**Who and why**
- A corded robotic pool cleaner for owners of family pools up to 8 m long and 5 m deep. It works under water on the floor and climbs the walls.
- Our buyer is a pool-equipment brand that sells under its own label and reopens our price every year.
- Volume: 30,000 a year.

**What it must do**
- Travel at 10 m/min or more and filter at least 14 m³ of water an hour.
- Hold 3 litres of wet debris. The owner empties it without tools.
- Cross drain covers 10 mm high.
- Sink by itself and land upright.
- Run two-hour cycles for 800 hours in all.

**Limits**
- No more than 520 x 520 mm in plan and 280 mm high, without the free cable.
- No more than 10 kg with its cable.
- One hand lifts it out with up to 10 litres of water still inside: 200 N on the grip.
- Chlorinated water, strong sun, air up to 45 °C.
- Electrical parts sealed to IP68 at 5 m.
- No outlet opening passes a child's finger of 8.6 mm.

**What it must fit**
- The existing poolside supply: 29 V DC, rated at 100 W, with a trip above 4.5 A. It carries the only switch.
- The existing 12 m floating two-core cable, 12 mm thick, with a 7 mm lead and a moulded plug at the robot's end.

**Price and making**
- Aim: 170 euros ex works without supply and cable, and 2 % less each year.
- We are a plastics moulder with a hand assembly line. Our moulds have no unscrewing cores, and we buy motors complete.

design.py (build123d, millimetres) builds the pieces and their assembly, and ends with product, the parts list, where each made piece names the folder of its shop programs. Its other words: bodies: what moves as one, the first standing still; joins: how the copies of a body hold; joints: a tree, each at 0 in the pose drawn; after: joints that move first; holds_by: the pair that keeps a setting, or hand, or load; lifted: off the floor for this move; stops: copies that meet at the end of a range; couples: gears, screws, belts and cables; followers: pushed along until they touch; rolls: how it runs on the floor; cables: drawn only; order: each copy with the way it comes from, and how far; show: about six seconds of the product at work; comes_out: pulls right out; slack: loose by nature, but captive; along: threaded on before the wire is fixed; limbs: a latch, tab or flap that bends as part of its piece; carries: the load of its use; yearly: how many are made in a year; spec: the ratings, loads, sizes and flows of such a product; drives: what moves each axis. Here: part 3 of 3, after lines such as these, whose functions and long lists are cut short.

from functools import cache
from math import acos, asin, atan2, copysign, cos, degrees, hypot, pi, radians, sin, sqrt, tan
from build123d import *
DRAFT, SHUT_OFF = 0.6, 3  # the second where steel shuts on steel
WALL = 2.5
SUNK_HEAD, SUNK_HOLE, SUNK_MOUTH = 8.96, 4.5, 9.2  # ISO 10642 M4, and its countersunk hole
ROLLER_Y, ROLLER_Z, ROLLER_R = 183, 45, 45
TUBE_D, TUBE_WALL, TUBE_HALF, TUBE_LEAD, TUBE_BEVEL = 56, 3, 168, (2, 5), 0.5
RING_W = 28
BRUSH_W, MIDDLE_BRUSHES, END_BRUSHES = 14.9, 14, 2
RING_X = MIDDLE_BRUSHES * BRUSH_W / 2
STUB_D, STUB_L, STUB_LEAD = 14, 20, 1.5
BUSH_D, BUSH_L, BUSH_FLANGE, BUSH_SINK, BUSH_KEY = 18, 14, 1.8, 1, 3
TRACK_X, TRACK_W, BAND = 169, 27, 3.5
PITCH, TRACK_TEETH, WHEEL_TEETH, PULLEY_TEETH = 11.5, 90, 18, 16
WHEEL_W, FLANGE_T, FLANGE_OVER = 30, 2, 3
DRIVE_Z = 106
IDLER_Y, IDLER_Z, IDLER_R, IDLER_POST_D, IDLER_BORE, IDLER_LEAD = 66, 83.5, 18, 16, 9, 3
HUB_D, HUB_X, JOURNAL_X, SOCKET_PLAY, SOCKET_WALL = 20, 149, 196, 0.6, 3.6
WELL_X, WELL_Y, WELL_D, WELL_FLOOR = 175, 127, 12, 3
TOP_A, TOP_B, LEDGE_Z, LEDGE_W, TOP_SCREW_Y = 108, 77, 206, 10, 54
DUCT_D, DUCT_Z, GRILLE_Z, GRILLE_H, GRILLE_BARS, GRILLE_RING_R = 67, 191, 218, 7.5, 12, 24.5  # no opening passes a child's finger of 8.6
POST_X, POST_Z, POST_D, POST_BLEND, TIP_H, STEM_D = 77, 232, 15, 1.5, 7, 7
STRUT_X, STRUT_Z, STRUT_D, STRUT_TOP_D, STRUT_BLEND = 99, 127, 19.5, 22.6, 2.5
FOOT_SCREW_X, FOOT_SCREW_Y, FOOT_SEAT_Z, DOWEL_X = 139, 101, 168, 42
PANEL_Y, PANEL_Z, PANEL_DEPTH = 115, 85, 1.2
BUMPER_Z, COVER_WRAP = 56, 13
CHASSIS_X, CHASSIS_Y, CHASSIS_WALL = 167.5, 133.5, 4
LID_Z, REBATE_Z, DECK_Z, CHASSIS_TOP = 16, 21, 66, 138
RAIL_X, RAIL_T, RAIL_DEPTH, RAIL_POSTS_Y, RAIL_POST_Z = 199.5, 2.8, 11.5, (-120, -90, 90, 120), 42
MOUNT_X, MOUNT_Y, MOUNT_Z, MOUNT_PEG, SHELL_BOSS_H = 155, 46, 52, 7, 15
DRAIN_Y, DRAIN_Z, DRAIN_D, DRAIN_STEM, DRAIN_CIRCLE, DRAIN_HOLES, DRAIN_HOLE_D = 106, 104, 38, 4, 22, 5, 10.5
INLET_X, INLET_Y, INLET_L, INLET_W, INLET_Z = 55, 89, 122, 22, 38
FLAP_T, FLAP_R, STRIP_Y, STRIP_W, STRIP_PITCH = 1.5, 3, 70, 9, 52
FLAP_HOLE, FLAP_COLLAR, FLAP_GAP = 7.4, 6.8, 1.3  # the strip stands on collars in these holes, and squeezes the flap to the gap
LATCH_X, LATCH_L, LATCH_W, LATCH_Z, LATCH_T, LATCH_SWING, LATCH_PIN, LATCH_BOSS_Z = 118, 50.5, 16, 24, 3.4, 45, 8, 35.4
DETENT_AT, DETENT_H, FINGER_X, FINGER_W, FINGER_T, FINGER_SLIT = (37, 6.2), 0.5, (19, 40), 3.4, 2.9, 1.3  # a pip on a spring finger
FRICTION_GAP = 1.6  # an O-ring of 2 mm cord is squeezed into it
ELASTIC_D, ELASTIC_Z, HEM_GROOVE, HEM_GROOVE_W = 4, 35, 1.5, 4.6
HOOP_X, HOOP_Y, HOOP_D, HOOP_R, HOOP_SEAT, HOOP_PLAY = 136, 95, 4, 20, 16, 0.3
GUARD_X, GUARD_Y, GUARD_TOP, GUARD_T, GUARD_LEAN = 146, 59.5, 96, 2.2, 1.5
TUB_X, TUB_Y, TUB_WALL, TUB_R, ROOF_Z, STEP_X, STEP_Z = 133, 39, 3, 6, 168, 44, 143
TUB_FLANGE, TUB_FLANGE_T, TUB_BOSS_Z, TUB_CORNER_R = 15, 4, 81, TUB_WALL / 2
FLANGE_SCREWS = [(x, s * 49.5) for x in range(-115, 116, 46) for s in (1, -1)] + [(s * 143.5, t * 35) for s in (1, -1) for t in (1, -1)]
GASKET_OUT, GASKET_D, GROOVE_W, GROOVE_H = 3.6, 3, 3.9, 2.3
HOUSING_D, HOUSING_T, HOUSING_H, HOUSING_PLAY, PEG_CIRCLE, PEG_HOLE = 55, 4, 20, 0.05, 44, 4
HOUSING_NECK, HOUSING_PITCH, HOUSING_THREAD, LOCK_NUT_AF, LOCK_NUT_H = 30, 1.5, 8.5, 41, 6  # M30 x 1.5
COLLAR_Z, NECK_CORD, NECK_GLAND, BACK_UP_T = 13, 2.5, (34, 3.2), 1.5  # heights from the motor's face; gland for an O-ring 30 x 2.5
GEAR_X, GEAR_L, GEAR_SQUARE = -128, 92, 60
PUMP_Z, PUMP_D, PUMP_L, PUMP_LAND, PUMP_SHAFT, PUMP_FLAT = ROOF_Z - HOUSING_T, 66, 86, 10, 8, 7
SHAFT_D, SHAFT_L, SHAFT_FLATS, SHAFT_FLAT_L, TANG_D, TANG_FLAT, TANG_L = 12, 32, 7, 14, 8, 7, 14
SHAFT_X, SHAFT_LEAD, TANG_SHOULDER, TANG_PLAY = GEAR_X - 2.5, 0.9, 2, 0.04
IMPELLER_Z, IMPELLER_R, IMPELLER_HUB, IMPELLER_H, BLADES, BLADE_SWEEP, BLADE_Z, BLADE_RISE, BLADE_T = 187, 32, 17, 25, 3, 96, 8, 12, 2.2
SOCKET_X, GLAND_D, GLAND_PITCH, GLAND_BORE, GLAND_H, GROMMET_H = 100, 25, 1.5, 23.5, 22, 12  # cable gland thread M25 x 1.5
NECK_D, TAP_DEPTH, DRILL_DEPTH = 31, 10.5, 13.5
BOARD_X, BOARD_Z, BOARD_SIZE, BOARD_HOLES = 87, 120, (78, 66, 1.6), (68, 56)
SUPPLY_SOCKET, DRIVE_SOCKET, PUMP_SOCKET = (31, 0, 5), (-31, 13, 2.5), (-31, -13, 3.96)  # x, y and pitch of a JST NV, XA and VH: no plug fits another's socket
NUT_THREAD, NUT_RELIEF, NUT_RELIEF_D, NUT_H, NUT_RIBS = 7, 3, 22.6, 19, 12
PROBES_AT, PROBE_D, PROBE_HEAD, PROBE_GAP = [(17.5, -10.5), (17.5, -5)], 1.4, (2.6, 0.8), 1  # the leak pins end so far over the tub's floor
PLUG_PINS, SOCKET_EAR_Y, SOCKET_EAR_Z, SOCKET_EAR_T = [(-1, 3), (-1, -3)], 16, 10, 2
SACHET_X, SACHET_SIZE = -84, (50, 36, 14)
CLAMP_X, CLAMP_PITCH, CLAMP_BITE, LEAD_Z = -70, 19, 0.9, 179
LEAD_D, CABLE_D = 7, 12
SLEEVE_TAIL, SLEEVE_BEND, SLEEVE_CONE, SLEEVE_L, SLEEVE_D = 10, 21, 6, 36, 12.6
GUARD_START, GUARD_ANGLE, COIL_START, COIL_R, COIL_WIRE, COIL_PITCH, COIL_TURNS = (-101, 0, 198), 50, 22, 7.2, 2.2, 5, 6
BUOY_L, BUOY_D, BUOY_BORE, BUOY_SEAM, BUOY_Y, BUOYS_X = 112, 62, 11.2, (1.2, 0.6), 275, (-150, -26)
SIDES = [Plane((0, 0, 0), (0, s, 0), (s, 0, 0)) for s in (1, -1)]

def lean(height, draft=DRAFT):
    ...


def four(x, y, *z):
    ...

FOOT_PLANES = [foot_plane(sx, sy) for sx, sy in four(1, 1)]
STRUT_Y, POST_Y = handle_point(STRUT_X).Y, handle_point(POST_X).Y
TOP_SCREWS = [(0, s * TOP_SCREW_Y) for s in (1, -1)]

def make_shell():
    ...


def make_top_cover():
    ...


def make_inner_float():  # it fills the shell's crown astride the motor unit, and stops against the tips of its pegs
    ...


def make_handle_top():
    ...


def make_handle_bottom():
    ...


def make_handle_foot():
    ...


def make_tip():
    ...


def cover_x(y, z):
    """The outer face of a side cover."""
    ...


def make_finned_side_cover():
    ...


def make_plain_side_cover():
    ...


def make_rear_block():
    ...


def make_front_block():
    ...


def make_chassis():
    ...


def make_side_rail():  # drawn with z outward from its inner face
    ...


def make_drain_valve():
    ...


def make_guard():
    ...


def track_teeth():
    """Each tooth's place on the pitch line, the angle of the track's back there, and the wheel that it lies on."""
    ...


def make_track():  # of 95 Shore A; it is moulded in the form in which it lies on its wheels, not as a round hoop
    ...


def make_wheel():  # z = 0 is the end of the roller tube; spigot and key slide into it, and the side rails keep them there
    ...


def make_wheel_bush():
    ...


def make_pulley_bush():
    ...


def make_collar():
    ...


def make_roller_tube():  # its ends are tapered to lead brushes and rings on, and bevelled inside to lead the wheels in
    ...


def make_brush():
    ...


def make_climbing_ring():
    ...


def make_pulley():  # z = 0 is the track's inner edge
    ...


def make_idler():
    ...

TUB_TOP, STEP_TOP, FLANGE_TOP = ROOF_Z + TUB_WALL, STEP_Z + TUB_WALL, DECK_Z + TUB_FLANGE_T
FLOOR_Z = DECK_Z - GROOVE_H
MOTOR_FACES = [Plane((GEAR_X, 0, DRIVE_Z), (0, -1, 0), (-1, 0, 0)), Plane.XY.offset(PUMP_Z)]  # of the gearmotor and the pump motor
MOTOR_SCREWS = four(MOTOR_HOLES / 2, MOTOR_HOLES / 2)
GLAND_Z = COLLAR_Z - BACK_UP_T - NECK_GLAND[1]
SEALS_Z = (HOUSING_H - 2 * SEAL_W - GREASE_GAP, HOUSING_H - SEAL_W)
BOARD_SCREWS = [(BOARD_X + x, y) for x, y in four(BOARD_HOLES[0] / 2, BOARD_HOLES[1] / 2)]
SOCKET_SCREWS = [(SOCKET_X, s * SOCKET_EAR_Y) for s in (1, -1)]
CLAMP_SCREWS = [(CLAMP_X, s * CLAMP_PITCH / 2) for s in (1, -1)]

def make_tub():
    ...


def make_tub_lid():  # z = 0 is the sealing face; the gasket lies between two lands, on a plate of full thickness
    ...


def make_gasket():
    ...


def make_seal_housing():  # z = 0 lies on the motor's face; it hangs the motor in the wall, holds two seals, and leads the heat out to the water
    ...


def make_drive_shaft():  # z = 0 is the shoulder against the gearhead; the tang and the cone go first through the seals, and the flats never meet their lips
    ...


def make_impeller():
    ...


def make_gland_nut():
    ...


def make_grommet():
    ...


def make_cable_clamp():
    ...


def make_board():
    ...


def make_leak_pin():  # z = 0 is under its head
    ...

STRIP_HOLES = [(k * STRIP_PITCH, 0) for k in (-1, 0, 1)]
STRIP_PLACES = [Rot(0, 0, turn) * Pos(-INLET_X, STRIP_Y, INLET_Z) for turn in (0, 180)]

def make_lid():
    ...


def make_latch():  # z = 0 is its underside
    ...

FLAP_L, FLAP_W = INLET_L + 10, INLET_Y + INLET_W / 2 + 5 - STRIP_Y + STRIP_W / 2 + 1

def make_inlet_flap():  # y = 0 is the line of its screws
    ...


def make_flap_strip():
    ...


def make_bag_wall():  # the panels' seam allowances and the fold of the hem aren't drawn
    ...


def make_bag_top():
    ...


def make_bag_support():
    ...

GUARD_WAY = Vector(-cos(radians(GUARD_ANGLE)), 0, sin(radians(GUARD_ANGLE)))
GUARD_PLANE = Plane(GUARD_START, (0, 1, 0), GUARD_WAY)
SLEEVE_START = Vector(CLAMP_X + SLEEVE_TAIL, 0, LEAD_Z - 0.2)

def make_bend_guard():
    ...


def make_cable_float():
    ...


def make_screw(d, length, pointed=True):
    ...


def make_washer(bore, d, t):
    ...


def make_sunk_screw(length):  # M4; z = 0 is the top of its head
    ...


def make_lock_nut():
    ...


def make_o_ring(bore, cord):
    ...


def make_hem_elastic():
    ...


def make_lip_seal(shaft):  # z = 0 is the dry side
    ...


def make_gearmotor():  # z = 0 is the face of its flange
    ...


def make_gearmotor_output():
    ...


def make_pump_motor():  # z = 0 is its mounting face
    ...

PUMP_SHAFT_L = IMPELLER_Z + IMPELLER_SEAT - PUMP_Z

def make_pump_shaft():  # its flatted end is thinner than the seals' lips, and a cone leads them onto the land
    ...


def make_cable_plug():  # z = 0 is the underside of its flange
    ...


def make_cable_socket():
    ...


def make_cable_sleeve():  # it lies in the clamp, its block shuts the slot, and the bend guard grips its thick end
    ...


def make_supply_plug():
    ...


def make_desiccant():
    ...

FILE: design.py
# Places
def roller_frame(side):
    """A roller's axis along x, turned so that its wheels mesh with the tracks; its x points at the tube's notches."""
    angles = [a for _, a, wheel in track_teeth() if wheel == (2 if side > 0 else 3)]
    return Pos(0, side * ROLLER_Y, ROLLER_Z) * Plane.YZ.location * Rot(0, 0, angles[len(angles) // 2] + 180 / WHEEL_TEETH)


ROLLERS = [roller_frame(-1), roller_frame(1)]
ROLLER_ENDS = [frame * Rot(flip, 0, 0) for frame in ROLLERS for flip in (180, 0)]
DRIVE_SIDE, RETURN_SIDE = SIDES[1].location, SIDES[0].location
BOTH_SIDES = [DRIVE_SIDE, RETURN_SIDE]
GEAR_PLACE, PUMP_PLACE = MOTOR_PLACES = [face.location for face in MOTOR_FACES]
END_BRUSHES_X = [RING_X + RING_W + (k + 0.5) * BRUSH_W for k in range(END_BRUSHES)]
BRUSHES_X = [*[-x for x in END_BRUSHES_X[::-1]], *[(k + 0.5) * BRUSH_W - RING_X for k in range(MIDDLE_BRUSHES)], *END_BRUSHES_X]
HALF_TURNS = [Rot(0, 0, 180), Rot(0, 0, 0)]
UPWARD = Rot(180, 0, 0)
GLAND_TOP = STEP_TOP + 2 + GROMMET_H

if __name__ == "__main__":
    handle_top, handle_bottom, foot, tip = make_handle_top(), make_handle_bottom(), make_handle_foot(), make_tip()

    rail, track, wheel, bush, collar, tube = make_side_rail(), make_track(), make_wheel(), make_wheel_bush(), make_collar(), make_roller_tube()
    brush, ring, pulley_bush, bag_wall = make_brush(), make_climbing_ring(), make_pulley_bush(), make_bag_wall()
    pulley, idler, valve, buoy = make_pulley(), make_idler(), make_drain_valve(), make_cable_float()
    latch, flap, strip, hoop, o_ring, latch_washer = make_latch(), make_inlet_flap(), make_flap_strip(), make_bag_support(), make_o_ring(LATCH_PIN, 2), make_washer(4.3, 12, 1)
    screw_42x16, screw_42x25, sunk_screw = make_screw(4.2, 16), make_screw(4.2, 25), make_sunk_screw(10)
    screw_35x16, screw_35x9, screw_29x9, screw_m4 = make_screw(3.5, 16), make_screw(3.5, 9.5), make_screw(2.9, 9.5), make_screw(4, 12, False)
    housing, lock_nut, neck_ring, back_up = make_seal_housing(), make_lock_nut(), make_o_ring(HOUSING_NECK, NECK_CORD), make_washer(HOUSING_NECK, NECK_GLAND[0], BACK_UP_T)
    drive_seal, pump_seal, leak_pin = make_lip_seal(SHAFT_D), make_lip_seal(PUMP_LAND), make_leak_pin()
    latches = [turn * Pos(LATCH_X, 0) for turn in HALF_TURNS]
    assembly = Compound(children=[
        Location() * make_chassis(),  # Chassis-1
        Location() * make_shell(),  # Shell-1
        Location() * make_top_cover(),  # Top cover-1
        *[turn * handle_top for turn in HALF_TURNS],  # Handle top
        *[turn * handle_bottom for turn in HALF_TURNS],  # Handle bottom
        *[plane.location * foot for plane in FOOT_PLANES],  # Handle foot
        *[Pos(p) * tip for p in four(POST_X, POST_Y, POST_Z)],  # Tip
        DRIVE_SIDE * Pos(0, BUMPER_Z, cover_x(0, BUMPER_Z) - PANEL_DEPTH + 0.1) * tip,  # Tip-5
        Location() * make_inner_float(),  # Inner float-1
        Location() * make_finned_side_cover(),  # Finned side cover-1
        Rot(0, 0, 180) * make_plain_side_cover(),  # Plain side cover-1
        Location() * make_front_block(),  # Front corner block-1
        Location() * make_rear_block(),  # Rear corner block-1
        *[side * Pos(0, 0, RAIL_X) * rail for side in BOTH_SIDES],  # Side rail
        *[side * Pos(s * DRAIN_Y, DRAIN_Z, CHASSIS_X - lean(DRAIN_Z - DECK_Z)) * Rot(-DRAFT, 0, 0) * valve for side in BOTH_SIDES for s in (1, -1)],  # Drain valve
        Location() * make_guard(),  # Grid guard-1
        *[side * Pos(0, 0, TRACK_X) * track for side in BOTH_SIDES],  # Track
        *[side * Pos(0, DRIVE_Z, JOURNAL_X - BUSH_FLANGE) * pulley_bush for side in BOTH_SIDES],  # Pulley bush
        *[side * Pos(0, DRIVE_Z, TRACK_X) * pulley for side in BOTH_SIDES],  # Pulley
        *[side * Pos(s * IDLER_Y, IDLER_Z, CHASSIS_X + 0.5) * idler for side in BOTH_SIDES for s in (1, -1)],  # Idler
        *[frame * tube for frame in ROLLERS],  # Roller tube
        *[frame * Pos(0, 0, x) * Rot(0 if k % 2 else 180, 0, 0) * brush for frame in ROLLERS for k, x in enumerate(BRUSHES_X)],  # Brush
        *[end * Pos(0, 0, RING_X) * ring for end in ROLLER_ENDS],  # Climbing ring
        *[end * Pos(0, 0, TUBE_HALF) * collar for end in ROLLER_ENDS],  # Wheel collar
        *[end * Pos(0, 0, TUBE_HALF) * Rot(0, 0, -180 / WHEEL_TEETH) * wheel for end in ROLLER_ENDS],  # Track wheel
        *[end * Pos(0, 0, TUBE_HALF + WHEEL_W - BUSH_SINK) * bush for end in ROLLER_ENDS],  # Wheel bush
        Location() * make_tub(),  # Motor tub-1
        Pos(0, 0, DECK_Z) * make_tub_lid(),  # Tub lid-1
        Pos(0, 0, DECK_Z - GROOVE_H / 2) * make_gasket(),  # Tub gasket-1
        GEAR_PLACE * make_gearmotor(),  # Drive gearmotor-1
        GEAR_PLACE * make_gearmotor_output(),  # Gearmotor output-1
        DRIVE_SIDE * Pos(0, DRIVE_Z, -SHAFT_X) * make_drive_shaft(),  # Drive shaft-1
        PUMP_PLACE * make_pump_motor(),  # Pump motor-1
        PUMP_PLACE * make_pump_shaft(),  # Pump motor shaft-1
        *[place * housing for place in MOTOR_PLACES],  # Seal housing
        *[GEAR_PLACE * Pos(0, 0, z) * drive_seal for z in SEALS_Z],  # Drive shaft seal
        *[PUMP_PLACE * Pos(0, 0, z) * pump_seal for z in SEALS_Z],  # Pump shaft seal
        *[place * Pos(0, 0, GLAND_Z + NECK_GLAND[1] / 2) * neck_ring for place in MOTOR_PLACES],  # Housing O-ring
        *[place * Pos(0, 0, COLLAR_Z - BACK_UP_T) * back_up for place in MOTOR_PLACES],  # Back-up ring
        *[place * Pos(0, 0, COLLAR_Z) * lock_nut for place in MOTOR_PLACES],  # Lock nut, thread lock
        Pos(0, 0, IMPELLER_Z) * make_impeller(),  # Impeller-1
        Pos(0, 0, IMPELLER_Z + IMPELLER_H - 5) * screw_m4,  # Impeller screw, thread lock-1
        Pos(BOARD_X, 0, BOARD_Z) * UPWARD * make_board(),  # Control board-1
        *[Pos(BOARD_X + x, -y, BOARD_Z) * leak_pin for x, y in PROBES_AT],  # Leak pin
        Pos(SACHET_X, 0, FLOOR_Z) * make_desiccant(),  # Desiccant-1
        Pos(SOCKET_X, 0, STEP_Z) * make_cable_socket(),  # Cable socket-1
        Pos(SOCKET_X, 0, STEP_TOP) * make_cable_plug(),  # Cable plug-1
        Pos(SOCKET_X, 0, STEP_TOP + 2) * make_grommet(),  # Grommet-1
        Pos(SOCKET_X, 0, GLAND_TOP) * make_gland_nut(),  # Gland nut-1
        Pos(CLAMP_X, 0, LEAD_Z) * make_cable_clamp(),  # Cable clamp-1
        Location() * make_cable_sleeve(),  # Cable sleeve-1
        GUARD_PLANE.offset(COIL_START).location * make_bend_guard(),  # Bend guard-1
        *[Pos(x, BUOY_Y, BUOY_D / 2) * Rot(0, 90, 0) * buoy for x in BUOYS_X],  # Cable float
        Pos(BUOYS_X[1] + BUOY_L + 20, BUOY_Y, 13) * Rot(0, 90, 0) * make_supply_plug(),  # Supply plug-1
        Location() * make_lid(),  # Bottom lid-1
        *[place * Pos(0, 0, LATCH_Z) * latch for place in latches],  # Latch
        *[place * Pos(0, 0, LATCH_BOSS_Z + FRICTION_GAP / 2) * o_ring for place in latches],  # Friction ring
        *[place * Pos(0, 0, LATCH_BOSS_Z + FRICTION_GAP) * latch_washer for place in latches],  # Latch washer
        *[place * Pos(0, 0, LATCH_BOSS_Z + FRICTION_GAP + 1) * screw_35x9 for place in latches],  # Latch screw
        *[place * flap for place in STRIP_PLACES],  # Inlet flap
        *[place * Pos(0, 0, FLAP_GAP) * strip for place in STRIP_PLACES],  # Flap strip
        *[place * Pos(x, y, FLAP_GAP + WALL) * screw_35x16 for place in STRIP_PLACES for x, y in STRIP_HOLES],  # Strip screw
        *[Pos(0, s * HOOP_Y, LID_Z + WALL) * hoop for s in (1, -1)],  # Bag support
        *[turn * bag_wall for turn in HALF_TURNS],  # Filter bag wall
        Location() * make_bag_top(),  # Filter bag top-1
        Pos(0, 0, ELASTIC_Z) * make_hem_elastic(),  # Hem elastic-1
        *[place * Pos(x, y, HOUSING_T - (SUNK_MOUTH - SUNK_HEAD) / 2) * sunk_screw for place in MOTOR_PLACES for x, y in MOTOR_SCREWS],  # Motor screw, thread lock
        *[Pos(x, y, BOARD_Z - BOARD_SIZE[2]) * UPWARD * screw_29x9 for x, y in BOARD_SCREWS],  # Board screw
        *[Pos(x, y, STEP_Z - SOCKET_EAR_Z - SOCKET_EAR_T) * UPWARD * screw_29x9 for x, y in SOCKET_SCREWS],  # Socket screw
        *[Pos(x, y, FLOOR_Z - TUB_FLANGE_T) * UPWARD * screw_35x16 for x, y in FLANGE_SCREWS],  # Flange screw
        *[Pos(x, y, LEAD_Z + WALL) * screw_35x9 for x, y in CLAMP_SCREWS],  # Clamp screw
        *[Pos(p) * screw_42x16 for p in four(MOUNT_X, MOUNT_Y, FLANGE_TOP)],  # Mount screw
        *[Pos(s * MOUNT_X, 0, MOUNT_Z - GUARD_T) * UPWARD * screw_42x16 for s in (1, -1)],  # Guard screw
        *[side * Pos(y, RAIL_POST_Z, RAIL_X + RAIL_T) * screw_42x16 for side in BOTH_SIDES for y in RAIL_POSTS_Y],  # Rail screw
        *[Pos(p) * UPWARD * screw_42x25 for p in four(FOOT_SCREW_X, FOOT_SCREW_Y, FOOT_SEAT_Z)],  # Foot screw
        *[Pos(p) * UPWARD * screw_42x16 for p in four(STRUT_X, STRUT_Y, STRUT_Z - WELL_FLOOR)],  # Strut screw
        *[Pos(p) * screw_42x16 for p in four(WELL_X, WELL_Y, CHASSIS_TOP + WELL_FLOOR)],  # Shell screw
        *[Pos(x, y, LEDGE_Z + WELL_FLOOR) * screw_42x16 for x, y in TOP_SCREWS],  # Top cover screw
    ])


def copies(name, *numbers):
    return [f"{name}-{n}" for n in numbers]


def every(name, count):
    return copies(name, *range(1, count + 1))


def made(folder, material, finish, **more):
    return {"folder": folder, "material": material, "finish": finish, **more}


def stainless(size):
    return {"bought": size, "finish": "stainless steel", "material": "stainless steel 316"}


def tapped(places, z0, z1):
    return [{"male": False, "d": 4, "pitch": 0.7, "from": [x, y, z0], "to": [x, y, z1]} for x, y in places]


def put(names, way=None, travel=40, **more):
    return {"put": [names] if isinstance(names, str) else names, **({"from": way, "travel": travel} if way else {}), **more}


def from_both_sides(name, count, travel, way=1):
    """The first half of the copies lies on the drive side."""
    return [put(every(name, count)[:count // 2], [-way, 0, 0], travel), put(every(name, count)[count // 2:], [way, 0, 0], travel)]


def roller_brushes(n):
    return every("Brush", n * len(BRUSHES_X))[-len(BRUSHES_X):]


def roller_copies(n):
    return [f"Roller tube-{n}", *roller_brushes(n), *[c for name in ("Climbing ring", *ROLLER_END_PIECES) for c in copies(name, 2 * n - 1, 2 * n)]]


def roller_steps(n):
    """The first wheel and its collar are the stop for all that is slid on from the other end, wet."""
    rings = [(-RING_X - RING_W, f"Climbing ring-{2 * n - 1}"), (RING_X, f"Climbing ring-{2 * n}")]
    return [put(f"Roller tube-{n}"), *[put(f"{name}-{2 * n - 1}", [-1, 0, 0], 30) for name in ROLLER_END_PIECES],
            *[put(name, [1, 0, 0], round(TUBE_HALF + BRUSH_W - x)) for x, name in sorted([*zip(BRUSHES_X, roller_brushes(n)), *rings])],
            *[put(f"{name}-{2 * n}", [1, 0, 0], 30) for name in ROLLER_END_PIECES]]


def handle_steps(n):
    return [put(f"Handle bottom-{n}"), put(f"Handle top-{n}", UP, 30), put(HANDLE_TIPS[n], UP, 15)]


def housing_steps(n, seals, way):
    """The seals are pressed in with their lips toward the water, and the room between them is filled with grease."""
    return [put(f"Seal housing-{n}"), *[put(seal, way, 20) for seal in every(seals, 2)]]


def lock_steps(n, way):
    return [put(f"{name}-{n}", way, 45) for name in ("Housing O-ring", "Back-up ring", "Lock nut, thread lock")]


def wire(finish, *points, d=2):
    return {"d": d, "finish": finish, "through": [[on[0] if on else "frame", list(at), list(way)] for at, way, *on in points]}


def socket_pin(socket, pole):
    x, y, pitch = socket
    return Vector(BOARD_X + x, -y + pole * pitch / 2, BOARD_Z - BOARD_SIZE[2])


def supply_wire(pole, finish):
    pad, edge = socket_pin(SUPPLY_SOCKET, pole), BOARD_X + BOARD_SIZE[0] / 2
    return wire(finish, ((SOCKET_X - 1, 3 * pole, STEP_Z - 13), DOWN), ((SOCKET_X + 6, 3 * pole, BOARD_Z + 3), (1, 0, 0)), ((edge - 3, pad.Y, BOARD_Z + 3), (1, 0, 0)),
                ((edge + 3.6, pad.Y, BOARD_Z - 4), DOWN), ((edge + 3.6, pad.Y, BOARD_Z - 18), DOWN), ((edge - 2.2, pad.Y, BOARD_Z - 24), (-1, 0, 0)), (pad - (0, 0, 16), UP), (pad, UP))


def drive_wire(pole, finish):
    pad, z = socket_pin(DRIVE_SOCKET, pole), DECK_Z + 8 + 1.2 * pole
    return wire(finish, (pad, DOWN), (pad - (0, 0, 20), DOWN), ((36, -33, z), (-1, -0.3, 0)), ((0, -35.5, z), (-1, 0, 0)), ((-30, -32, z + 16), (-0.3, 0.4, 1)),
                ((-30, -24, DRIVE_Z + 4 * pole), (-0.5, 0.5, 0.6)), ((GEAR_X + GEAR_L - 5, -19, DRIVE_Z + 5 + 4 * pole), (-1, 0.3, 0.3)))


def pump_wire(pole, finish):
    pad, z = socket_pin(PUMP_SOCKET, pole), PUMP_Z - PUMP_L - 8
    holder = Vector(pole * 30 * cos(radians(35)), pole * 30 * sin(radians(35)), z)
    way = [((38, 8, z), (-1, 0.6, 0)), (holder, (-1, 1, 0))] if pole > 0 else [((36, -8, z - 2), (-1, -0.8, 0)), ((0, -25, z - 2), (-1, 0, 0)), (holder, (-1, 0.6, 0.1))]
    return wire(finish, (pad, DOWN), (pad - (0, 0, 24), DOWN), *way)


UP, DOWN = [0, 0, 1], [0, 0, -1]
WHITE, BLUE, BRUSH_BLUE, GREY, CREAM, BLACK, YELLOW = "white plastic", "#0e2c5e plastic", "#134198 plastic", "#b4b5b7 plastic", "#ebe7d8 plastic", "black plastic", "#f2c511 plastic"
ROLLER_END_PIECES = ("Wheel collar", "Track wheel", "Wheel bush")
HANDLE_TIPS = {1: copies("Tip", 2, 4), 2: copies("Tip", 1, 3)}
GEARMOTOR = "brushed DC gear motor 24 V 20 W, 60:1 spur gearbox with 60 mm square flange and hollow output for an 8 mm D shaft, 50 rpm, 3 N m"
PUMP_MOTOR = "brushed DC motor 24 V 60 W, 2800 rpm, 0.2 N m, ball bearings, hard-chromed stainless shaft 10 mm with 8 mm end, with suppression capacitors"
LIP_SEAL = "rotary shaft seal {} x 22 x 6, pressure type BABSL to 5 bar, fkm, stainless spring"
BAG_PANELS = [*every("Filter bag wall", 2), "Filter bag top-1"]
DRIVE_RPM, PUMP_RPM = 50, 2800
GUARD_END = Vector(GUARD_START) + GUARD_WAY * (COIL_START + COIL_PITCH * COIL_TURNS + 2)
PLUG_X = BUOYS_X[1] + BUOY_L + 20

product = {
    "name": "Robotic pool cleaner, corded, underwater",
    "yearly": 30000,
    "pieces": {
        "Chassis": made("chassis", "ABS", CREAM),
        "Shell": made("shell", "ASA", WHITE),
        "Top cover": made("top_cover", "ASA", BLUE),
        "Handle top": made("handle_top", "ASA", BLUE),
        "Handle bottom": made("handle_bottom", "ASA", BLUE),
        "Handle foot": made("handle_foot", "ASA", BLUE),
        "Tip": made("tip", "TPE", "black rubber"),
        "Inner float": made("inner_float", "foam", "white foam"),
        "Finned side cover": made("finned_side_cover", "ASA", BLUE),
        "Plain side cover": made("plain_side_cover", "ASA", BLUE),
        "Front corner block": made("front_block", "TPE", "black rubber"),
        "Rear corner block": made("rear_block", "TPE", "black rubber"),
        "Side rail": made("side_rail", "ABS", CREAM),
        "Drain valve": made("drain_valve", "silicone", "black rubber"),
        "Grid guard": made("guard", "PP", "#c9cacb plastic"),
        "Track": made("track", "TPU", GREY),
        "Pulley": made("pulley", "acetal (POM)", WHITE),
        "Pulley bush": made("pulley_bush", "HDPE", WHITE),
        "Idler": made("idler", "acetal (POM)", WHITE),
        "Roller tube": made("roller_tube", "PVC", GREY),
        "Brush": made("brush", "TPE", BRUSH_BLUE),
        "Climbing ring": made("climbing_ring", "foam", "white foam"),  # open-cell PVA, which soaks up water, where the floats are closed-cell
        "Wheel collar": made("collar", "PP", "#c9cacb plastic"),
        "Track wheel": made("wheel", "acetal (POM)", "#dcdddf plastic"),
        "Wheel bush": made("bush", "acetal (POM)", WHITE),
        "Motor tub": made("tub", "PP-GF30", BLACK, threads=[{"male": False, "d": GLAND_D, "pitch": GLAND_PITCH, "from": [SOCKET_X, 0, STEP_TOP + GLAND_H], "to": [SOCKET_X, 0, STEP_TOP + GLAND_H - TAP_DEPTH]}]),
        "Tub lid": made("tub_lid", "PP-GF30", BLACK),
        "Tub gasket": made("gasket", "rubber EPDM", "black rubber"),
        "Seal housing": made("seal_housing", "brass CW617N", "brass", threads=[{"male": True, "d": HOUSING_NECK, "pitch": HOUSING_PITCH, "from": [0, 0, HOUSING_H], "to": [0, 0, HOUSING_H - HOUSING_THREAD]}]),
        "Drive shaft": made("drive_shaft", "stainless steel 316", "chrome"),
        "Impeller": made("impeller", "PP-GF30", CREAM),
        "Control board": made("board", "FR4", "green"),
        "Leak pin": made("leak_pin", "brass C260", "tin"),
        "Grommet": made("grommet", "rubber EPDM", "black rubber"),
        "Gland nut": made("gland_nut", "acetal (POM)", WHITE, threads=[{"male": True, "d": GLAND_D, "pitch": GLAND_PITCH, "from": [0, 0, 0], "to": [0, 0, NUT_THREAD]}]),
        "Cable clamp": made("cable_clamp", "acetal (POM)", YELLOW),
        "Bend guard": made("bend_guard", "stainless steel 316", "stainless steel"),
        "Cable float": made("cable_float", "foam", "#1b4288 plastic"),
        "Bottom lid": made("lid", "ABS", WHITE),
        "Latch": made("latch", "acetal (POM)", YELLOW),
        "Inlet flap": made("inlet_flap", "rubber EPDM", "#d8d8d4 rubber"),
        "Flap strip": made("flap_strip", "ABS", WHITE),
        "Bag support": made("bag_support", "stainless steel 316", "stainless steel", flexible=True),
        "Filter bag wall": made("bag_wall", "fabric", "white fabric"),  # the water passes through the bag's weave
        "Filter bag top": made("bag_top", "fabric", "white fabric"),
        "Drive gearmotor": {"bought": GEARMOTOR, "material": "steel", "finish": "steel", "grams": 1080, "threads": tapped(MOTOR_SCREWS, 0, -8)},
        "Gearmotor output": {"bought": GEARMOTOR, "material": "steel", "finish": "steel", "grams": 20},
        "Pump motor": {"bought": PUMP_MOTOR, "material": "steel", "finish": "blackened steel", "grams": 1350, "threads": tapped(MOTOR_SCREWS, 0, -8)},
        "Pump motor shaft": {"bought": PUMP_MOTOR, "material": "stainless steel 316", "finish": "stainless steel", "grams": 72, "threads": tapped([(0, 0)], PUMP_SHAFT_L, PUMP_SHAFT_L - 10)},
        "Drive shaft seal": {"bought": LIP_SEAL.format(SHAFT_D), "material": "rubber FKM", "finish": "black rubber", "grams": 4},
        "Pump shaft seal": {"bought": LIP_SEAL.format(PUMP_LAND), "material": "rubber FKM", "finish": "black rubber", "grams": 4},
        "Housing O-ring": {"bought": "ORING 30x2.5", "material": "rubber EPDM"},
        "Back-up ring": {"bought": "back-up ring 30 x 34 x 1.5, PTFE", "material": "PTFE", "finish": WHITE, "grams": 0.7},
        "Lock nut, thread lock": {"bought": "hex lock nut M30 x 1.5, 41 across flats, 6 high, brass", "material": "brass CW617N", "finish": "brass", "grams": 37,
                                  "threads": [{"male": False, "d": HOUSING_NECK, "pitch": HOUSING_PITCH, "from": [0, 0, 0], "to": [0, 0, LOCK_NUT_H]}]},
        "Desiccant": {"bought": "silica gel sachet 15 g", "material": "paper", "finish": "#c99a62 paint", "grams": 15},
        "Cable socket": {"bought": "two-pole cable socket 30 V 8 A, keyed", "material": "PBT-GF30", "finish": BLACK, "grams": 8},
        "Cable plug": {"bought": "two-pole triangular plug 30 V 8 A, moulded on the cable", "material": "PVC", "finish": BLACK, "grams": 10},
        "Cable sleeve": {"bought": "strain relief sleeve, moulded on the cable", "material": "TPE", "finish": "#2a5cb8 rubber", "grams": 8},
        "Supply plug": {"bought": "two-pole supply plug 30 V 8 A, moulded on the cable", "material": "PVC", "finish": BLACK, "grams": 25},
        "Hem elastic": {"bought": "elastic cord 4 mm, EPDM core, endless, 800 long when free", "material": "rubber EPDM", "finish": "white rubber", "grams": 14},
        "Friction ring": {"bought": "ORING 8x2", "material": "rubber EPDM"},
        "Latch washer": {"bought": "large washer ISO7093 M4, 12 x 1, A4", "material": "stainless steel 316", "finish": "stainless steel", "grams": 0.8},
        "Motor screw, thread lock": stainless("ISO10642 M4x10"),
        "Impeller screw, thread lock": stainless("ISO7045 M4x12"),
        **{name: stainless("TAPPING 3.5x9.5") for name in ("Latch screw", "Clamp screw")},
        **{name: stainless("TAPPING 3.5x16") for name in ("Flange screw", "Strip screw")},
        **{name: stainless("TAPPING 4.2x16") for name in ("Mount screw", "Guard screw", "Rail screw", "Strut screw", "Shell screw", "Top cover screw")},
        **{name: stainless("TAPPING 2.9x9.5") for name in ("Board screw", "Socket screw")},
        "Foot screw": stainless("TAPPING 4.2x25"),
    },
    "bodies": {
        "frame": ["Chassis-1"],
        "drive pulley": ["Gearmotor output-1", "Drive shaft-1", "Pulley-1"],
        "return pulley": ["Pulley-2"],
        "front roller": roller_copies(1),
        "rear roller": roller_copies(2),
        **{f"idler {n}": [f"Idler-{n}"] for n in (1, 2, 3, 4)},
        "impeller": ["Pump motor shaft-1", "Impeller-1", "Impeller screw, thread lock-1"],
        "lid": ["Bottom lid-1", *BAG_PANELS, "Hem elastic-1", *every("Bag support", 2), *every("Inlet flap", 2), *every("Flap strip", 2), *every("Strip screw", 6), *every("Friction ring", 2)],
        **{f"latch {n}": [f"Latch-{n}", f"Latch washer-{n}", f"Latch screw-{n}"] for n in (1, 2)},
        **{f"cable float {n}": [f"Cable float-{n}"] for n in (1, 2)},
    },
    "joins": [
        *[[f"Handle top-{n}", f"Handle bottom-{n}", "weld"] for n in (1, 2)],  # by ultrasound; the bead that melts on the seam isn't drawn
        *[[tip, f"Handle top-{n}", "snap"] for n in (1, 2) for tip in HANDLE_TIPS[n]],
        ["Tip-5", "Plain side cover-1", "snap"],
        *[[f"{end} corner block-1", "Finned side cover-1", "snap"] for end in ("Front", "Rear")],
        ["Inner float-1", "Shell-1", "press"],
        *[[valve, "Chassis-1", "snap"] for valve in every("Drain valve", 4)],
        ["Plain side cover-1", "Side rail-1", "snap"], ["Finned side cover-1", "Side rail-2", "snap"],
        *[[brush, f"Roller tube-{n}", "press"] for n in (1, 2) for brush in roller_brushes(n)],
        *[[f"Climbing ring-{n}", f"Roller tube-{(n + 1) // 2}", "press"] for n in (1, 2, 3, 4)],
        *[[seal, f"Seal housing-{n}", "press"] for n, name in ((1, "Drive shaft seal"), (2, "Pump shaft seal")) for seal in every(name, 2)],
        *[[probe, "Control board-1", "solder"] for probe in every("Leak pin", 2)],
        ["Cable sleeve-1", "Cable clamp-1", "clamp"],
        ["Bend guard-1", "Cable sleeve-1", "press"],
        *[[hoop, "Bottom lid-1", "clamp"] for hoop in every("Bag support", 2)],  # its legs spring against the walls of their sockets, and pull out by hand
        ["Filter bag wall-1", "Filter bag wall-2", "sew"],
        *[[wall, other, "sew"] for wall in every("Filter bag wall", 2) for other in ("Filter bag top-1", "Hem elastic-1")],
        ["Hem elastic-1", "Bottom lid-1", "snap"],
    ],
    "joints": [
        {"name": "drive", "type": "hinge", "on": "frame", "moves": "drive pulley", "at": [-TRACK_X, 0, DRIVE_Z], "axis": [1, 0, 0]},
        {"name": "front roller", "type": "hinge", "on": "frame", "moves": "front roller", "at": [0, -ROLLER_Y, ROLLER_Z], "axis": [1, 0, 0]},
        {"name": "rear roller", "type": "hinge", "on": "frame", "moves": "rear roller", "at": [0, ROLLER_Y, ROLLER_Z], "axis": [1, 0, 0]},
        {"name": "return pulley", "type": "hinge", "on": "frame", "moves": "return pulley", "at": [TRACK_X, 0, DRIVE_Z], "axis": [1, 0, 0]},
        *[{"name": f"idler {n}", "type": "hinge", "on": "frame", "moves": f"idler {n}", "at": [sx * (TRACK_X + TRACK_W / 2), sy * IDLER_Y, IDLER_Z], "axis": [1, 0, 0]}
          for n, (sx, sy) in enumerate([(-1, -1), (-1, 1), (1, 1), (1, -1)], 1)],
        {"name": "impeller", "type": "hinge", "on": "frame", "moves": "impeller", "at": [0, 0, IMPELLER_Z], "axis": UP},
        {"name": "lid", "type": "slide", "on": "frame", "moves": "lid", "at": [0, 0, LID_Z], "axis": DOWN, "range": [0, 120], "comes_out": True, "lifted": True,
         "after": {"latch 1": LATCH_SWING, "latch 2": LATCH_SWING}, "holds_by": ["Latch-1", "Chassis-1"]},  # both latches hold it
        *[{"name": f"latch {n}", "type": "hinge", "on": "lid", "moves": f"latch {n}", "at": [s * LATCH_X, 0, LATCH_Z], "axis": UP, "range": [0, LATCH_SWING],
           "holds_by": [f"Friction ring-{n}", f"Latch washer-{n}"]} for n, s in ((1, -1), (2, 1))],
        # the floats grip the cable, and swing only as it bends
        *[{"name": f"cable float {n}", "type": "ball", "on": "frame", "moves": f"cable float {n}", "at": [x, BUOY_Y, BUOY_D / 2], "axis": [1, 0, 0], "slack": True} for n, x in enumerate(BUOYS_X, 1)],
    ],
    "stops": [*[{"joint": f"latch {n}", "at": at, "between": [f"Latch-{n}", "Bottom lid-1"]} for n in (1, 2) for at in (0, LATCH_SWING)],
              {"joint": "lid", "at": 0, "between": ["Bottom lid-1", "Chassis-1"]}],
    "couples": [
        {"follows": "front roller", "drive": "drive", "between": ["Track wheel-1", "Pulley-1"], "belt": "Track-1"},
        {"follows": "rear roller", "drive": "drive", "between": ["Track wheel-3", "Pulley-1"], "belt": "Track-1"},
        {"follows": "return pulley", "drive": "front roller", "between": ["Pulley-2", "Track wheel-2"], "belt": "Track-2"},
        # no track is crossed; the idlers run on its back, and so turn the other way
        *[{"follows": f"idler {n}", "drive": "drive", "between": [f"Idler-{n}", "Pulley-1"], "belt": "Track-1", "crossed": True} for n in (1, 2)],
        {"follows": "idler 3", "drive": "rear roller", "between": ["Idler-3", "Track wheel-4"], "belt": "Track-2", "crossed": True},
        {"follows": "idler 4", "drive": "front roller", "between": ["Idler-4", "Track wheel-2"], "belt": "Track-2", "crossed": True},
    ],
    "limbs": [{"name": f"inlet flap {n}", "of": f"Inlet flap-{n}", "box": [[-FLAP_L, STRIP_W / 2 + 2, -1], [FLAP_L, FLAP_W, FLAP_T + 1]],
               "at": [-s * INLET_X, s * (STRIP_Y + STRIP_W / 2 + 2), INLET_Z + FLAP_T], "axis": [s, 0, 0], "range": [0, 50]} for n, s in ((1, 1), (2, -1))]
    + [{"name": f"detent {n}", "of": f"Latch-{n}", "box": [[FINGER_X[0], LATCH_W / 2 - FINGER_W - 0.5, -1], [FINGER_X[1] + 0.5, LATCH_W, LATCH_T + 1]],
        "at": [s * (LATCH_X + FINGER_X[0]), s * DETENT_AT[1], LATCH_Z + FINGER_T / 2], "axis": [0, s, 0], "range": [0, 2]} for n, s in ((1, -1), (2, 1))],
    "followers": [{"joint": f"detent {n}", "between": [f"detent {n}", "Bottom lid-1"], "toward": -1} for n in (1, 2)],
    "drives": [
        {"joint": "drive", "by": ["Drive gearmotor-1", "Gearmotor output-1"], "rated": 3, "peak": 6, "speed": 6 * DRIVE_RPM},
        {"joint": "impeller", "by": ["Pump motor-1", "Pump motor shaft-1"], "rated": 0.2, "peak": 0.5, "speed": 6 * PUMP_RPM},
    ],
    "rolls": {"along": [0, -1, 0], "wheels": [["front roller", *copies("Climbing ring", 1, 2)], ["rear roller", *copies("Climbing ring", 3, 4)]], "driven_by": "front roller"},
    # Supply: 29 V DC, 4.5 A, from the poolside unit, which has the only switch, trips on overload and is left out. Two cores reach J1 (JST NV, 10 A);
    # fuse F1 (5 A) backs that trip up, MOSFET Q2 blocks swapped poles, D1 clamps surges.
    # Logic: 5 V, 20 mA, from regulator U1, for controller U2, the tilt switches SW1 and SW2 and the two leak pins, all on the board.
    # Drive motor: 24 V by PWM, 1.3 A, 2.5 A peak, from H-bridge U3 through J2 (JST XA, 3 A); U3 chops at 2.5 A.
    # Pump motor: 24 V by PWM, 3 A, 7.5 A peak, from MOSFET Q1 through J3 (JST VH, 10 A); U2's comparator ends each pulse at 7.5 A.
    # The peaks flow only in a motor that starts or stalls, at a duty of 0.45 and 0.35: then the supply gives 1.1 + 2.6 A, and 3.6 A in normal running.
    # U2 stops both motors after five seconds at a peak, on a leak, or when its own sensor reads 85 C. There is no brake, encoder, fan or stop button on the robot.
    "cables": [
        wire("#2a5cb8 rubber", (GUARD_PLANE.origin + GUARD_WAY * SLEEVE_L, GUARD_WAY), (GUARD_END, GUARD_WAY), ((-176, 34, 248), (-0.7, 1, -0.3)), ((-232, 150, 165), (-0.3, 0.7, -0.9)),
             ((-268, 236, 62), (0, 0.6, -0.8)), *[((x + s * BUOY_L / 2, BUOY_Y, BUOY_D / 2), (1, 0, 0), f"cable float {n}") for n, x in enumerate(BUOYS_X, 1) for s in (-1, 1)],
             ((PLUG_X, BUOY_Y, 13), (1, 0, 0)), d=CABLE_D),
        wire("#2a5cb8 rubber", ((SOCKET_X, 0, STEP_TOP + GROMMET_H + 10), UP), ((SOCKET_X - 22, 12, 197), (-1, 0.6, 0)), ((5, 46, LEAD_Z + 1), (-1, 0, -0.05)),
             (SLEEVE_START, (-1, 0, 0)), d=LEAD_D),
        *[lead(pole, finish) for lead in (supply_wire, drive_wire, pump_wire) for pole, finish in ((1, "red rubber"), (-1, "black rubber"))],
    ],
    "order": [
        {"group": "drive housing", "steps": [*housing_steps(1, "Drive shaft seal", [-1, 0, 0]), put("Drive shaft-1", [-1, 0, 0], 35)]},
        {"group": "pump housing", "steps": housing_steps(2, "Pump shaft seal", UP)},
        {"group": "gearmotor", "steps": [put(["Drive gearmotor-1", "Gearmotor output-1"]), put("@drive housing", [-1, 0, 0], 20), put(copies("Motor screw, thread lock", 1, 2, 3, 4), [-1, 0, 0], 35)]},
        {"group": "pump motor", "steps": [put(["Pump motor-1", "Pump motor shaft-1"]), put("@pump housing", UP, 45), put(copies("Motor screw, thread lock", 5, 6, 7, 8), UP, 45)]},
        {"group": "board", "steps": [put("Control board-1"), put(every("Leak pin", 2), UP, 60)]},
        {"group": "tub lid", "steps": [put("Tub lid-1"), put(["Tub gasket-1", "Desiccant-1"], UP, 15)]},
        {"group": "motor unit", "steps": [
            put("Motor tub-1"), put("Cable socket-1", DOWN, 90), put(every("Socket screw", 2), DOWN, 80),
            put("@gearmotor", path=[[34, 0, 0], [0, 0, -80]]), *lock_steps(1, [-1, 0, 0]), put("@pump motor", DOWN, 145), *lock_steps(2, UP),
            put("@board", DOWN, 60), put(every("Board screw", 4), DOWN, 70), put("@tub lid", DOWN, 20), put(every("Flange screw", 16), DOWN, 20),
            put("Impeller-1", UP, 25), put("Impeller screw, thread lock-1", UP, 20)]},

        *[{"group": f"roller {n}", "steps": roller_steps(n)} for n in (1, 2)],
        *[{"group": f"handle {n}", "steps": handle_steps(n)} for n in (1, 2)],
        {"group": "finned side", "steps": [put("Finned side cover-1"), put(["Front corner block-1", "Rear corner block-1"], [1, 0, 0], 25)]},
        {"group": "plain side", "steps": [put("Plain side cover-1"), put("Tip-5", [-1, 0, 0], 12)]},
        {"group": "shell", "steps": [
            put("Shell-1"), put(every("Handle foot", 4), UP, 20), put("@handle 1", UP, 50), put("@handle 2", UP, 50),
            put([*every("Foot screw", 4), *every("Strut screw", 4)], DOWN, 130), put("Inner float-1", DOWN, 130)]},
        {"group": "bag", "steps": [put("Filter bag top-1"), *from_both_sides("Filter bag wall", 2, 170), put("Hem elastic-1", DOWN, 10)]},
        {"group": "lid", "steps": [
            put("Bottom lid-1"), put(every("Latch", 2), DOWN, 25), put(every("Friction ring", 2), UP, 15), put(every("Latch washer", 2), UP, 15), put(every("Latch screw", 2), UP, 15),
            put(every("Inlet flap", 2), UP, 15), put(every("Flap strip", 2), UP, 15), put(every("Strip screw", 6), UP, 20), put(every("Bag support", 2), UP, 25),
            put("@bag", UP, 110)]},
        put("Chassis-1"), *from_both_sides("Drain valve", 4, 12), put("@motor unit", UP, 90), put(every("Mount screw", 4), UP, 90),
        *from_both_sides("Pulley bush", 2, 40), *from_both_sides("Pulley", 2, 60),
        put("Side rail-1", [-1, 0, 0], 30), put(copies("Rail screw", 1, 2, 3, 4), [-1, 0, 0], 25),
        *[put(f"@roller {n}", path=[[STUB_L + 2, 0, 0], [0, 60 * s, 0]]) for n, s in ((1, -1), (2, 1))],
        put("Side rail-2", [1, 0, 0], 30), put(copies("Rail screw", 5, 6, 7, 8), [1, 0, 0], 25),
        put(every("Track", 2), in_place="wound"),  # each is an endless loop, laid over its wheels with 70 mm of slack, which the idlers then take up
        *from_both_sides("Idler", 4, 40), put("@plain side", [-1, 0, 0], 25), put("@finned side", [1, 0, 0], 25),
        put("Grid guard-1", DOWN, 90), put(every("Guard screw", 2), DOWN, 60),
        # the cable comes as one lead, with grommet, nut, bend guard and floats threaded on before its plugs are moulded
        put("Cable plug-1", UP, 35), put("Grommet-1", UP, 30), put("Gland nut-1", UP, 25), put("Cable sleeve-1", UP, 15), put("Cable clamp-1", UP, 15), put(every("Clamp screw", 2), UP, 15),
        put("@shell", UP, 170), put(every("Shell screw", 4), UP, 40), put("Bend guard-1", list(GUARD_WAY), 40), put("Top cover-1", UP, 70), put(every("Top cover screw", 2), UP, 35),
        put([*every("Cable float", 2), "Supply plug-1"], UP, 40),
        put("@lid", DOWN, 120),  # it goes in with its latches swung open, and they are then turned shut
    ],
    "show": [
        {"move": {"impeller": 1440, "inlet flap 1": 45, "inlet flap 2": 45}, "seconds": 1, "steady": True},
        {"move": {"drive": 540, "impeller": 4320}, "seconds": 1.8, "steady": True},
        {"move": {"drive": 0, "impeller": 7200}, "seconds": 1.8, "steady": True},
        {"move": {"inlet flap 1": 0, "inlet flap 2": 0, "latch 1": LATCH_SWING, "latch 2": LATCH_SWING}, "seconds": 0.5},
        {"move": {"lid": 120}, "seconds": 1.2},
    ],
    "carries": [{"on": ["Handle top-1"], "newtons": 200, "way": UP}, {"on": ["Bottom lid-1"], "newtons": 140}],  # lifted out of the pool with 10 litres of water in it
    # The 9 kg are those of the robot with its whole cable; IP68 holds for the motor unit, and the rest floods.
    "spec": {"grams": 9000, "volts": 29, "watts": 100, "ip": 68, "depth_m": 5, "use": "outdoor, wet", "ambient": 45, "rpm": PUMP_RPM,
             "loads": [{"joint": "drive", "newton_metres": 3}, {"in": "Motor tub-1", "bar": 0.5}],
             "flows": [{"of": "water", "in": [INLET_X, -INLET_Y, LID_Z + 4], "out": [12, 3, GRILLE_Z + 3], "open": {"inlet flap 1": 45, "inlet flap 2": 45}}]},
}
